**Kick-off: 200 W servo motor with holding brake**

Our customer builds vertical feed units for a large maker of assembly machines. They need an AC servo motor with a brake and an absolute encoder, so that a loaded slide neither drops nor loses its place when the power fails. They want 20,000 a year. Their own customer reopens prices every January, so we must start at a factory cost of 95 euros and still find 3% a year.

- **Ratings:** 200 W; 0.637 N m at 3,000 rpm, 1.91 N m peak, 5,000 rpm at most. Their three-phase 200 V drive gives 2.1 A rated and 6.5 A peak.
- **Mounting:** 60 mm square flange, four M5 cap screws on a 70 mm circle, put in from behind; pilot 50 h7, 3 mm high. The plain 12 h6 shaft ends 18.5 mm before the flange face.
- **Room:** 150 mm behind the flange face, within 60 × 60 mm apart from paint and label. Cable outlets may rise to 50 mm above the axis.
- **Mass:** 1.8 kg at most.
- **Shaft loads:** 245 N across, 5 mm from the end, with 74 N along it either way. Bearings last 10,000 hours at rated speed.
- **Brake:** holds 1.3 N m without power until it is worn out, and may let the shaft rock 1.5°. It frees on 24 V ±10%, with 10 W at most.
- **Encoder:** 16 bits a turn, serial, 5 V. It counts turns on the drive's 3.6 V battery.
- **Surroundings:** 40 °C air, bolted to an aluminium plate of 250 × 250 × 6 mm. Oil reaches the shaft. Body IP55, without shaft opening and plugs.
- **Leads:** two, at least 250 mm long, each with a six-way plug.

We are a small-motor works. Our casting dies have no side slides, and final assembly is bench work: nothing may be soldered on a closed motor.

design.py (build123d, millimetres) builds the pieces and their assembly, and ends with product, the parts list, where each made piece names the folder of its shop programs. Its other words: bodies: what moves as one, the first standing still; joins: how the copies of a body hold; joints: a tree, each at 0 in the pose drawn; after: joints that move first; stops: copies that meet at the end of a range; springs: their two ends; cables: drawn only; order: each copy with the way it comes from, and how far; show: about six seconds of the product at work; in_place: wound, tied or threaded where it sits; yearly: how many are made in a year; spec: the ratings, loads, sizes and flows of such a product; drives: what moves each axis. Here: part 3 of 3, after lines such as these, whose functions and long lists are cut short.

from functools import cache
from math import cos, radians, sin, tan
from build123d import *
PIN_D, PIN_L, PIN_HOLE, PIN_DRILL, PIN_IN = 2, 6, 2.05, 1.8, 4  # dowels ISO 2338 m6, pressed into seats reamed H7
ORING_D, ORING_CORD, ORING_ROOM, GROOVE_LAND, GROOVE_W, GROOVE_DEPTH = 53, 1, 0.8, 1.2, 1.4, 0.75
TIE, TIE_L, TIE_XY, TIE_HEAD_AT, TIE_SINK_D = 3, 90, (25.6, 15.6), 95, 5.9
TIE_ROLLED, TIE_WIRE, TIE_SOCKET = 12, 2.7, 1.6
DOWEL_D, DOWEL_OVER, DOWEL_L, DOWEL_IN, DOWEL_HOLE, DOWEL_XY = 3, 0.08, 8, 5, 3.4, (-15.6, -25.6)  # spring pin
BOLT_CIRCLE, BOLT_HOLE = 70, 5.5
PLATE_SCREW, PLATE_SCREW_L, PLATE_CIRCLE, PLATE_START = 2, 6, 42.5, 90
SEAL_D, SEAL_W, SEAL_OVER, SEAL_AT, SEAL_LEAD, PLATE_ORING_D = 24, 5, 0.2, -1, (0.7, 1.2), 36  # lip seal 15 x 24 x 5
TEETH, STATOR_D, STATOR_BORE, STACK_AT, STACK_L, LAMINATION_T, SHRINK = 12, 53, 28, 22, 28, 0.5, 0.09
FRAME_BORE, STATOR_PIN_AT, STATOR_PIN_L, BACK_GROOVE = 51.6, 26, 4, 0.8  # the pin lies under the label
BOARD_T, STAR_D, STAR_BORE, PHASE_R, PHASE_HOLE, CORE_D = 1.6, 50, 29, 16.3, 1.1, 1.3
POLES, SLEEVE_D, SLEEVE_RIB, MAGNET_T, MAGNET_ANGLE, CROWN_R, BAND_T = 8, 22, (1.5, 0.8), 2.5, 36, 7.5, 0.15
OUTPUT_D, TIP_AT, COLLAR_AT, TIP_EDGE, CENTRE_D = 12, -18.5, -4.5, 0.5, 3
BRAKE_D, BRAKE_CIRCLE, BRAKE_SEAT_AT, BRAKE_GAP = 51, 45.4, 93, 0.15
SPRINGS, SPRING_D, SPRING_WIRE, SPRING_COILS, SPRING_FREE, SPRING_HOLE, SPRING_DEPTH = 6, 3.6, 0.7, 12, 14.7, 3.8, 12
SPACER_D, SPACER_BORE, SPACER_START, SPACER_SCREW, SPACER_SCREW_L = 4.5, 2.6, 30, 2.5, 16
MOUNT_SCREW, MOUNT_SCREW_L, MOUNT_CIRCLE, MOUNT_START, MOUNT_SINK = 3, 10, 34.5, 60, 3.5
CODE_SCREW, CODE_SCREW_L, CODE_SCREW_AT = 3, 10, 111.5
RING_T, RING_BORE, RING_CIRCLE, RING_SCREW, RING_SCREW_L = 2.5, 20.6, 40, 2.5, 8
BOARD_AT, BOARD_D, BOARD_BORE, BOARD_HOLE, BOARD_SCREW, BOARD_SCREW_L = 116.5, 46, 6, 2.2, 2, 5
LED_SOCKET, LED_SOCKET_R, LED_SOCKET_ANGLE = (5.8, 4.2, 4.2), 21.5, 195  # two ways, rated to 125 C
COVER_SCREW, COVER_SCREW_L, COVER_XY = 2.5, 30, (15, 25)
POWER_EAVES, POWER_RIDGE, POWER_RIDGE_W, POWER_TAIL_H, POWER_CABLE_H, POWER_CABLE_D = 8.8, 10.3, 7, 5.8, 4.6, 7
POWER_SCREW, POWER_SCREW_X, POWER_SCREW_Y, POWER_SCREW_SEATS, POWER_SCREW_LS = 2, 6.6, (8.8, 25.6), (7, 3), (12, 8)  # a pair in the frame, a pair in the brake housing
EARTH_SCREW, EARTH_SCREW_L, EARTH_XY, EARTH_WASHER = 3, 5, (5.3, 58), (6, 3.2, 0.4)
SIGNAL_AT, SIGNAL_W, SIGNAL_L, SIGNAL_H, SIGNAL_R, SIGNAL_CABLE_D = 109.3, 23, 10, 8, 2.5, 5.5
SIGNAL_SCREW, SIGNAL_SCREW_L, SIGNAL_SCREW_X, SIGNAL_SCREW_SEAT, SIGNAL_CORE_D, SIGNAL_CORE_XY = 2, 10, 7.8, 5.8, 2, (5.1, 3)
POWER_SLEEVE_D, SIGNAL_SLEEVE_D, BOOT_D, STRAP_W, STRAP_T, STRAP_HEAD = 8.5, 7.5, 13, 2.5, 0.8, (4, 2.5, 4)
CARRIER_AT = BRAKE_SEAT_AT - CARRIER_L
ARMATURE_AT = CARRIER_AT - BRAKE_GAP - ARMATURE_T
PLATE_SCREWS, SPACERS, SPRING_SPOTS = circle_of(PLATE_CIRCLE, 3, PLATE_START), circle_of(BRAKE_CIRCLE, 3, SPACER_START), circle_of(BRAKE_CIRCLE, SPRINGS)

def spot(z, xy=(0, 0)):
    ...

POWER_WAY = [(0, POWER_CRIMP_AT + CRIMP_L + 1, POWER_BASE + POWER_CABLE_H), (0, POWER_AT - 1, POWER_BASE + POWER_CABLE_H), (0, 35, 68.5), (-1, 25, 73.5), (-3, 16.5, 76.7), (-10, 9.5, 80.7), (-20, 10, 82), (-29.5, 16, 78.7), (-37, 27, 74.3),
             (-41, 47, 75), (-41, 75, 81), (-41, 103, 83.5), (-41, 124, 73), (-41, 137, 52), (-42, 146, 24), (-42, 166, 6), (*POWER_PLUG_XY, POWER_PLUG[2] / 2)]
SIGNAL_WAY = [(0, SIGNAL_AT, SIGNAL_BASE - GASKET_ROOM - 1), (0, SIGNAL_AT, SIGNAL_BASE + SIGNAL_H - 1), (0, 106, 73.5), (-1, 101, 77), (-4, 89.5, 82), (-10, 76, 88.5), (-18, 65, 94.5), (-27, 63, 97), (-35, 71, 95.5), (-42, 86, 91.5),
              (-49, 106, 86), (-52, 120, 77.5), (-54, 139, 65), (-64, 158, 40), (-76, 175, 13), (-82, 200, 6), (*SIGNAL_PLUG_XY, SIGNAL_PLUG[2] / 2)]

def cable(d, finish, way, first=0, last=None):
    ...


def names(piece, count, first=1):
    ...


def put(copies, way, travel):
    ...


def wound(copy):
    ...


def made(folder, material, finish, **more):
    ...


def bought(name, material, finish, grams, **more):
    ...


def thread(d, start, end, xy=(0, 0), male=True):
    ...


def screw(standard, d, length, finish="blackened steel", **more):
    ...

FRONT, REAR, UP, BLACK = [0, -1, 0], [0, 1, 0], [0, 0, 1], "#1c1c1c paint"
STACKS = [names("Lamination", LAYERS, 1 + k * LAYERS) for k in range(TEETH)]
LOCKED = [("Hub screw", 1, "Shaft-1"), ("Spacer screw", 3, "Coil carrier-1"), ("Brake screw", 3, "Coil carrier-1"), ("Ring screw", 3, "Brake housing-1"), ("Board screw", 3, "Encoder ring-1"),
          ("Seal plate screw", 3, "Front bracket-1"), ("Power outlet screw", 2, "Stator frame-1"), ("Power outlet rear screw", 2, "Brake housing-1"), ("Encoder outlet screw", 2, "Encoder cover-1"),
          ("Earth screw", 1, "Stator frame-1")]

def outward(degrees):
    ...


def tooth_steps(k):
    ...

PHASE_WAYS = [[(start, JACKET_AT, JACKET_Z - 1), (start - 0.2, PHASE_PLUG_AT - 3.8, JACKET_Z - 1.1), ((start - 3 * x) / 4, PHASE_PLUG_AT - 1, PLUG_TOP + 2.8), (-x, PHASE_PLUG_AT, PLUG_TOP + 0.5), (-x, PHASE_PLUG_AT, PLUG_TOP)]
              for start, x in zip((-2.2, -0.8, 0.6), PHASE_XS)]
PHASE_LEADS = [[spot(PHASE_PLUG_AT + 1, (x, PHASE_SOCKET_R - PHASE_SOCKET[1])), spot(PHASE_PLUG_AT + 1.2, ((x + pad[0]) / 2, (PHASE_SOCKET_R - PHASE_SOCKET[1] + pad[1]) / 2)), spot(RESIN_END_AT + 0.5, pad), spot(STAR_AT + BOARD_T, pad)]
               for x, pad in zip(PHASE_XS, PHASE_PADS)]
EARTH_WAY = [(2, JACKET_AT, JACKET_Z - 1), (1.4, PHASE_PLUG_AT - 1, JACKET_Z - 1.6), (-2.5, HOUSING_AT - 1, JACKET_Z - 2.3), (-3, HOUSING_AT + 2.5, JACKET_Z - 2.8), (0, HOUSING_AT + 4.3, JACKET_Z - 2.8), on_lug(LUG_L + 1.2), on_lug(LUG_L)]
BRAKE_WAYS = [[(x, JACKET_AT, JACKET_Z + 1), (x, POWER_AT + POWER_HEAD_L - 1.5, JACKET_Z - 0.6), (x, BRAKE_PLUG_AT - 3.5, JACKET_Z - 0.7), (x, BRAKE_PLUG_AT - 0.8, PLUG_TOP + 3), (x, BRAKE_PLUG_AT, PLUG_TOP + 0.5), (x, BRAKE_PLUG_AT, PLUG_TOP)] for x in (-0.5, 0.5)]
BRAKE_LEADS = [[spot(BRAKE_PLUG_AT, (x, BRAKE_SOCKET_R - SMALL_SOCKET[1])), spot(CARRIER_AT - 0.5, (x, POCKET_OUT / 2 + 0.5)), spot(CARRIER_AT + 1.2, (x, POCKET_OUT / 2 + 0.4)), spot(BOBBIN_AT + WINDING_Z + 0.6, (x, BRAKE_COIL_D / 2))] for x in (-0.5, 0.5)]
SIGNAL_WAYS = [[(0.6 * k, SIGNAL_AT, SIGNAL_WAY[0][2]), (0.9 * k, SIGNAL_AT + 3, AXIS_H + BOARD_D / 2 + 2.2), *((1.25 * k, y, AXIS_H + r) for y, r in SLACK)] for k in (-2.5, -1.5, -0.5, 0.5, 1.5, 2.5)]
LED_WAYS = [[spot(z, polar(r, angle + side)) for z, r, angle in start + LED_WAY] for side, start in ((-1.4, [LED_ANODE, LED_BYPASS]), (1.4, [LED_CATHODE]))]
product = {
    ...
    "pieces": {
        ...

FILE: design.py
        "Rotor sleeve": made("rotor_sleeve", "sintered steel", "steel"),
        "Brake hub": made("brake_hub", "sintered steel", "steel"),
        "Friction disc": made("friction_disc", "bakelite", "#5a4632 plastic"),  # a phenolic friction lining
        "Armature": made("armature", "mild steel S235", "zinc steel"),
        "Fixed plate": made("fixed_plate", "steel DC01", "zinc steel"),
        "Coil carrier": made("coil_carrier", "sintered steel", "blackened steel"),  # carbon-free magnetic iron
        "Brake bobbin": made("brake_bobbin", "PBT-GF30 V0", "#e8e4d4 plastic"),
        "Brake spring": made("brake_spring", "spring steel", "steel"),
        "Spacer": made("spacer", "stainless steel 303", "stainless steel"),
        "Encoder hub": made("encoder_hub", "aluminium 6061-T6", "aluminium"),
        "Encoder ring": made("encoder_ring", "aluminium A380", "aluminium"),
        "Encoder board": made("encoder_board", "FR4", "green"),
        "Power outlet": made("power_outlet", "PBT-GF30 V0", "#1c1c1c plastic"),
        "Power gasket": made("power_gasket", "rubber NBR", "black rubber"),
        "Encoder outlet": made("encoder_outlet", "PBT-GF30 V0", "#1c1c1c plastic"),
        "Encoder gasket": made("encoder_gasket", "rubber NBR", "black rubber"),
        "Tie screw": made("tie_screw", "bolt steel 23MnB4", "blackened steel", threads=[thread(TIE, TIE_ROLLED - TIE_L, -TIE_L)]),
        "Coil": bought("enamelled copper wire 0.45, 58 turns, 0.49 ohm", "copper", "copper", 6.5),
        "Stator resin": bought("epoxy casting resin, mineral filled, class F, 1 W/mK", "epoxy", "#2a2622 plastic", 21),
        "Brake coil": bought("enamelled copper wire 0.21, 1500 turns, 24 V 7.3 W", "copper", "copper", 49),
        "Magnet": bought("arc magnet NdFeB N45SH, crowned R7.5 on R11, 2.5 x 36 deg x 28, nickel plated", "neodymium", "nickel", 3.7),
        "Magnet band": bought("aramid roving in epoxy, wound 0.15 thick", "aramid", "#c9a83c plastic", 1, flexible=True),  # limp as it is wound, stiff once cured
        "Front bearing outer ring": {"bought": "BEARING 6202"},
        "Front bearing inner ring": {"bought": "BEARING 6202"},
        "Rear bearing outer ring": {"bought": "BEARING 6000"},
        "Rear bearing inner ring": {"bought": "BEARING 6000"},
        "Wave washer": bought("split wave spring for a 35 bearing, 34.6 x 28 x 0.5, 120 N at a height of 2", "spring steel", "blackened steel", 1.3, flexible=True),
        "Oil seal": bought("radial shaft seal 15 x 24 x 5 NBR", "rubber NBR", "black rubber", 2),
        "O-ring": {"bought": f"ORING {ORING_D}x{ORING_CORD}"},
        "Seal plate O-ring": {"bought": f"ORING {PLATE_ORING_D}x{ORING_CORD}"},
        "Dowel": bought(f"slotted spring pin ISO 8752 {DOWEL_D} x {DOWEL_L}", "spring steel", "blackened steel", 0.28),
        "Key": bought("parallel key DIN 6885 A 4 x 4 x 8", "steel C45", "steel", 0.9),
        "Shim": bought("precision shim 7 x 13 x 0.3, from a graded set of 0.1 to 0.5 in steps of 0.02", "steel", "steel", 0.22),
        "Stator pin": {"bought": f"ISO2338 {PIN_D}x{STATOR_PIN_L}"},
        "Encoder pin": {"bought": f"ISO2338 {PIN_D}x{PIN_L}"},
        "Code disc": bought("glass code disc 33 x 10 x 1, Nonius tracks of 256, 255 and 240 lines", "glass", "chrome", 1.9),
        "Slit plate": bought("glass slit plate 6.4 x 7.6 x 0.5, diced true to its slits", "glass", "clear", 0.06),
        "LED": bought("infrared emitter 850 nm 20 mA, TO-46 with lens", "steel", "gold", 0.3),
        "Turn magnet": bought("ring magnet 14 x 10 x 1.5, two poles, bonded NdFeB", "neodymium", "dark grey plastic", 0.7),  # 23 mT at the latches, against 4 from the brake
        "Board socket": bought("socket, 6 ways, side entry, keyed, rated to 125 C", "PBT-GF30 V0", "#e8e0c8 plastic", 0.3),
        "Board plug": bought("plug, 6 ways, keyed, rated to 125 C", "PBT-GF30 V0", "#d8862c plastic", 0.2),
        "LED socket": bought("socket, 2 ways, side entry, keyed, rated to 125 C", "PBT-GF30 V0", "#e8e0c8 plastic", 0.15),
        "LED plug": bought("plug, 2 ways, keyed, rated to 125 C", "PBT-GF30 V0", "white plastic", 0.08),
        "Brake socket": bought("socket, 2 ways, keyed, 50 V 1 A", "PBT-GF30 V0", "#e8e0c8 plastic", 0.06),
        "Brake plug": bought("plug, 2 ways, keyed, 50 V 1 A", "PBT-GF30 V0", "white plastic", 0.08),
        "Phase socket": bought("socket with leads, 3 ways at 2.5, keyed, 250 V 8 A", "PBT-GF30 V0", "#e8e0c8 plastic", 0.6),
        "Phase plug": bought("plug, 3 ways at 2.5, keyed, 250 V 8 A", "PBT-GF30 V0", "white plastic", 0.5),
        "Power crimp ring": bought("strain relief crimp ring for a 7 jacket, hexagon 8.2 x 2.4", "brass", "tin", 0.45),
        "Encoder crimp ring": bought("strain relief crimp ring for a 5.5 jacket, 7.2 x 2.4", "brass", "tin", 0.38),
        "Earth lug": bought("crimp ring terminal M3, 0.5 mm2, cranked", "copper", "tin", 0.22),
        "Power plug": bought("plug, 6 ways in line, keyed, 600 V 15 A", "PA6", "white plastic", 12),
        "Encoder plug": bought("shielded plug, 6 ways, keyed, 30 V 1 A", "PA6", "black plastic", 12),
        "Power cable tie": bought("cable tie 2.5 x 100", "PA6", "#d8d2a0 plastic", 0.2),
        "Encoder cable tie": bought("cable tie 2.5 x 80", "PA6", "#d8d2a0 plastic", 0.2),
        "Earth washer": bought("toothed lock washer DIN 6798 A M3", "spring steel", "zinc steel", 0.06),
        "Seal plate screw": bought(f"cross-recessed pan head screw JIS B 1111 M{PLATE_SCREW}x{PLATE_SCREW_L}", "steel", "blackened steel", 0.2, threads=[thread(PLATE_SCREW, 0, -PLATE_SCREW_L)]),
        "Cover screw": screw("ISO4762", COVER_SCREW, COVER_SCREW_L),
        "Spacer screw": screw("ISO4762", SPACER_SCREW, SPACER_SCREW_L),
        "Brake screw": screw("ISO4762", MOUNT_SCREW, MOUNT_SCREW_L),
        "Hub screw": screw("ISO4762", CODE_SCREW, CODE_SCREW_L, "stainless steel", material="stainless steel 316"),  # not magnetic, so it leads none of the brake's flux to the turn counter
        "Ring screw": screw("ISO4762", RING_SCREW, RING_SCREW_L),
        "Board screw": screw("ISO7045", BOARD_SCREW, BOARD_SCREW_L),
        "Earth screw": screw("ISO7045", EARTH_SCREW, EARTH_SCREW_L, "zinc steel"),
        "Power outlet screw": screw("ISO4762", POWER_SCREW, POWER_SCREW_LS[0]),
        "Power outlet rear screw": screw("ISO4762", POWER_SCREW, POWER_SCREW_LS[1]),
        "Encoder outlet screw": screw("ISO4762", SIGNAL_SCREW, SIGNAL_SCREW_L),
    },
    "bodies": {
        "frame": ["Front bracket-1"],
        "rotor": ["Shaft-1", "Rotor sleeve-1", *names("Magnet", POLES), "Magnet band-1", "Front bearing inner ring-1", "Rear bearing inner ring-1", "Key-1", "Brake hub-1", "Friction disc-1",  # the disc also floats along the hub
                  "Shim-1", "Encoder hub-1", "Code disc-1", "Turn magnet-1", "Hub screw-1"],
        "armature": ["Armature-1"],
    },

    "joins": [
        *([a, b, "glue"] for stack in STACKS for a, b in zip(stack, stack[1:])),  # bonding varnish on the strip
        [STACKS[0][-1], "Stator frame-1", "press"],
        ["Stator pin-1", "Stator frame-1", "press"],
        *(["Stator resin-1", copy, "glue"] for copy in ["Stator frame-1", "Connection ring-1", "Phase socket-1", *names("Coil", TEETH), *(stack[-1] for stack in STACKS)]),
        ["Phase plug-1", "Phase socket-1", "snap"],
        ["Stator frame-1", "Brake housing-1", "glue"],  # flange sealant across the top, from the O-ring up to the outlet's gasket; it parts again once the tie screws are out
        *([f"Coil-{k // 2 + 1}", insulator, "tie"] for k, insulator in enumerate(names("Insulator", 2 * TEETH))),
        *([coil, "Connection ring-1", "solder"] for coil in names("Coil", TEETH)),
        ["Rotor sleeve-1", "Shaft-1", "press"],
        *([magnet, "Rotor sleeve-1", "glue"] for magnet in names("Magnet", POLES)),
        *(["Magnet band-1", magnet, "glue"] for magnet in names("Magnet", POLES)),
        ["Front bearing inner ring-1", "Shaft-1", "press"],
        ["Rear bearing inner ring-1", "Shaft-1", "press"],
        ["Rear bearing outer ring-1", "Brake housing-1", "glue"],
        ["Brake hub-1", "Shaft-1", "glue"],  # the key takes the torque, retaining compound keeps it on its shoulder
        ["Brake coil-1", "Brake bobbin-1", "tie"],
        ["Brake bobbin-1", "Coil carrier-1", "glue"],  # potted
        ["Brake socket-1", "Coil carrier-1", "glue"],  # set in the same potting
        ["Brake plug-1", "Brake socket-1", "snap"],
        ["Dowel-1", "Front bracket-1", "press"],
        ["Dowel-2", "Brake housing-1", "press"],
        ["Oil seal-1", "Seal plate-1", "press"],
        ["Code disc-1", "Encoder hub-1", "glue"],
        ["Turn magnet-1", "Encoder hub-1", "glue"],
        ["LED-1", "Encoder ring-1", "glue"],
        ["Slit plate-1", "Encoder ring-1", "glue"],
        ["Encoder pin-1", "Brake housing-1", "press"],
        *([copy, "Encoder ring-1", "press"] for copy in names("Encoder pin", 2, first=2)),
        ["LED socket-1", "Encoder board-1", "solder"],
        ["LED plug-1", "LED socket-1", "snap"],
        ["Board socket-1", "Encoder board-1", "solder"],
        ["Board plug-1", "Board socket-1", "snap"],
        ["Label-1", "Stator frame-1", "glue"],
        *([copy, into, "glue"] for piece, count, into in LOCKED for copy in names(piece, count)),  # thread lock that a key still undoes
    ],
    "joints": [
        {"name": "shaft", "type": "hinge", "on": "frame", "moves": "rotor", "at": spot(0), "axis": FRONT, "after": {"brake": BRAKE_GAP}},
        {"name": "brake", "type": "slide", "on": "frame", "moves": "armature", "at": spot(ARMATURE_AT), "axis": REAR, "range": [0, BRAKE_GAP]},
    ],
    "stops": [{"joint": "brake", "at": 0, "between": ["Armature-1", "Friction disc-1"]}, {"joint": "brake", "at": BRAKE_GAP, "between": ["Armature-1", "Coil carrier-1"]}],
    "springs": [{"copy": f"Brake spring-{k + 1}", "from": ["frame", spot(CARRIER_AT + SPRING_DEPTH, xy)], "to": ["armature", spot(CARRIER_AT - BRAKE_GAP, xy)]} for k, xy in enumerate(SPRING_SPOTS)],
    # 0.33 N m an ampere when warm: 2.1 A rated, 6.5 A peak; 5000 rpm at most. The armature is no axis: its coil pulls it in, and its springs push it back.
    "drives": [{"joint": "shaft", "by": ["Coil-1", "Magnet-1"], "rated": 0.637, "peak": 1.91, "speed": 5000 * 6, "brake": True}],
    # Rails, all from the drive's cabinet, which holds their fuses, the overload trip, the brake's surge suppressor and the battery:
    #   200 V three-phase, 2.1 A rated, 6.5 A peak: power plug, cores U, V, W (0.5 mm2), phase plug and socket, connection ring, coils; earth core to its own screw, on the frame's bare seat
    #   24 V, 0.3 A, through the brake relay: power plug, two black cores, brake plug and socket, brake coil; the stop circuit opens the relay and cuts the drive
    #   5 V, 0.15 A, and 3.6 V from the battery, 20 uA: encoder plug, board plug, encoder board; its RS-485 pair returns the same way
    #   up to 23 mA, regulated by the encoder board: LED socket and plug, two leads, LED
    "cables": [
        cable(POWER_CABLE_D, "black rubber", POWER_WAY),
        cable(POWER_SLEEVE_D, "#262626 rubber", POWER_WAY, 2, -1),
        cable(SIGNAL_CABLE_D, "black rubber", SIGNAL_WAY),
        cable(SIGNAL_SLEEVE_D, "#262626 rubber", SIGNAL_WAY, 3, 11),
        cable(BOOT_D, "#262626 rubber", SIGNAL_WAY, 10, 14),
        *(cable(CORE_D, f"{colour} plastic", way) for ways in (PHASE_WAYS, PHASE_LEADS) for colour, way in zip(("red", "white", "blue"), ways)),
        cable(CORE_D, "#8cb428 plastic", EARTH_WAY),
        *(cable(1, "black plastic", way) for way in BRAKE_WAYS),
        *(cable(0.5, "black plastic", way) for way in BRAKE_LEADS),
        *(cable(0.7, f"{colour} plastic", way) for colour, way in zip(("red", "black", "orange", "white", "#78b4e6", "blue"), SIGNAL_WAYS)),
        *(cable(0.6, f"{colour} plastic", way) for colour, way in zip(("red", "black"), LED_WAYS)),
    ],
    "order": [
        *({"group": f"tooth {k + 1}", "steps": tooth_steps(k)} for k in range(TEETH)),
        {"group": "stator", "steps": [*(put(f"@tooth {k + 1}", REAR, 45) for k in range(TEETH)), put("Connection ring-1", REAR, 10)]},
        {"group": "wound frame", "steps": [
            put("Stator frame-1", REAR, 10), put("Stator pin-1", UP, 8), put("@stator", FRONT, 50), put("Phase socket-1", REAR, 15), {"put": ["Stator resin-1"], "in_place": "poured"}, put("O-ring-2", REAR, 6)]},
        {"group": "brake winding", "steps": [put("Brake bobbin-1", FRONT, 10), wound("Brake coil-1")]},
        {"group": "brake", "steps": [
            put("Coil carrier-1", FRONT, 10), put("@brake winding", FRONT, 20), put("Brake socket-1", FRONT, 8), put(names("Brake spring", SPRINGS), FRONT, 15), put("Armature-1", FRONT, 10), put(names("Spacer", 3), FRONT, 10),
            put("Friction disc-1", FRONT, 10), put("Fixed plate-1", FRONT, 10), put(names("Spacer screw", 3), FRONT, 18)]},  # a toothed mandrel in the carrier's bore centres the disc while these are tightened
        {"group": "housing", "steps": [put("Brake housing-1", REAR, 10), put("Dowel-2", FRONT, 10), put("Encoder pin-1", REAR, 10)]},
        # The brake meshes with its hub in open view and by hand force. Only then is the bearing pressed on, by its inner ring, and the housing slid over it
        {"group": "rotor", "steps": [
            put("Shaft-1", REAR, 10), put("Rotor sleeve-1", REAR, 90), *(put(f"Magnet-{k + 1}", outward(360 / POLES * k), 10) for k in range(POLES)), wound("Magnet band-1"),
            put("Key-1", UP, 10), put("Brake hub-1", REAR, 55), put("@brake", REAR, 55), put(["Rear bearing inner ring-1", "Rear bearing outer ring-1"], REAR, 20), put("@housing", REAR, 55), put(names("Brake screw", 3), REAR, 18)]},
        {"group": "bracket", "steps": [put("Front bracket-1", FRONT, 10), put("Dowel-1", REAR, 12), put("O-ring-1", REAR, 8), put("Wave washer-1", REAR, 15)]},
        {"group": "optics", "steps": [put("Encoder ring-1", REAR, 10), put(names("Encoder pin", 2, first=2), REAR, 8), put("LED-1", REAR, 12), put("Slit plate-1", REAR, 8)]},
        {"group": "code wheel", "steps": [put("Encoder hub-1", REAR, 10), put("Code disc-1", REAR, 8), put("Turn magnet-1", REAR, 8)]},
        {"group": "board", "steps": [put("Encoder board-1", REAR, 10), put(["Board socket-1", "LED socket-1"], REAR, 8)]},
        {"group": "seal", "steps": [put("Seal plate-1", FRONT, 10), put("Oil seal-1", REAR, 8)]},
        # A fixture guides the rotor past the stator's pull and backs the shaft while the front bearing is pressed on
        put("@wound frame", FRONT, 10), put("@rotor", REAR, 90), put(["Front bearing inner ring-1", "Front bearing outer ring-1"], FRONT, 40), put("@bracket", FRONT, 40), put(names("Tie screw", 4), REAR, 100),
        # Each cable comes finished, with its gasket, crimp ring and plugs on it; nothing is soldered on the motor
        put("Power gasket-1", UP, 10), put("Power crimp ring-1", UP, 12), put(["Phase plug-1", "Brake plug-1"], UP, 15), put("Earth washer-1", UP, 8), put("Earth lug-1", UP, 8), put("Earth screw-1", UP, 10),
        put("Power outlet-1", UP, 15), put(names("Power outlet screw", 2) + names("Power outlet rear screw", 2), UP, 20),
        # The depth from the housing's rear face to the preloaded inner ring is gauged, and the shim picked that leaves STOP_GAP within 0.02
        put("@optics", REAR, 15), put(names("Ring screw", 3), REAR, 22), put("Shim-1", REAR, 20), put("@code wheel", REAR, 20), put("Hub screw-1", REAR, 15),
        put("@board", REAR, 10), put(names("Board screw", 3), REAR, 10), put("LED plug-1", outward(LED_SOCKET_ANGLE), 12),
        # The board plug is passed through the cover's slot and its gasket, and the cover follows on the slack of the cores
        put("Cover gasket-1", REAR, 25), put("Board plug-1", UP, 20), put("Encoder cover-1", REAR, 25), put(names("Cover screw", 4), REAR, 42),
        put("Encoder gasket-1", UP, 8), put("Encoder crimp ring-1", UP, 8), put("Encoder outlet-1", UP, 10), put(names("Encoder outlet screw", 2), UP, 15),
        put("Seal plate O-ring-1", FRONT, 25), put("@seal", FRONT, 25), put(names("Seal plate screw", 3), FRONT, 12), put("Label-1", UP, 5),
        *({"put": [strap_], "in_place": "tied"} for strap_ in names("Power cable tie", 2) + names("Encoder cable tie", 2)),
        put(["Power plug-1", "Encoder plug-1"], REAR, 20),  # they come on their cables
    ],
    "show": [{"move": {"brake": BRAKE_GAP}, "seconds": 0.5}, {"move": {"shaft": 180}, "seconds": 1}, {"move": {"shaft": 1260}, "seconds": 2.2, "steady": True}, {"move": {"shaft": 720}, "seconds": 1.8}, {"move": {"brake": 0}, "seconds": 0.5}],
    "spec": {
        "grams": 1560, "volts": 200, "watts": 200, "ip": 55,  # the body; not the shaft's opening or the plugs
        "mates": [["Front bracket-1", f"PCD {BOLT_CIRCLE}"]],
        "loads": [{"on": "Shaft-1", "newtons": 245, "way": [0, 0, -1], "at": spot(TIP_AT + 5)}, {"on": "Shaft-1", "newtons": 74, "way": REAR, "at": spot(TIP_AT)}, {"joint": "shaft", "newton_metres": 1.91}],
    },
}
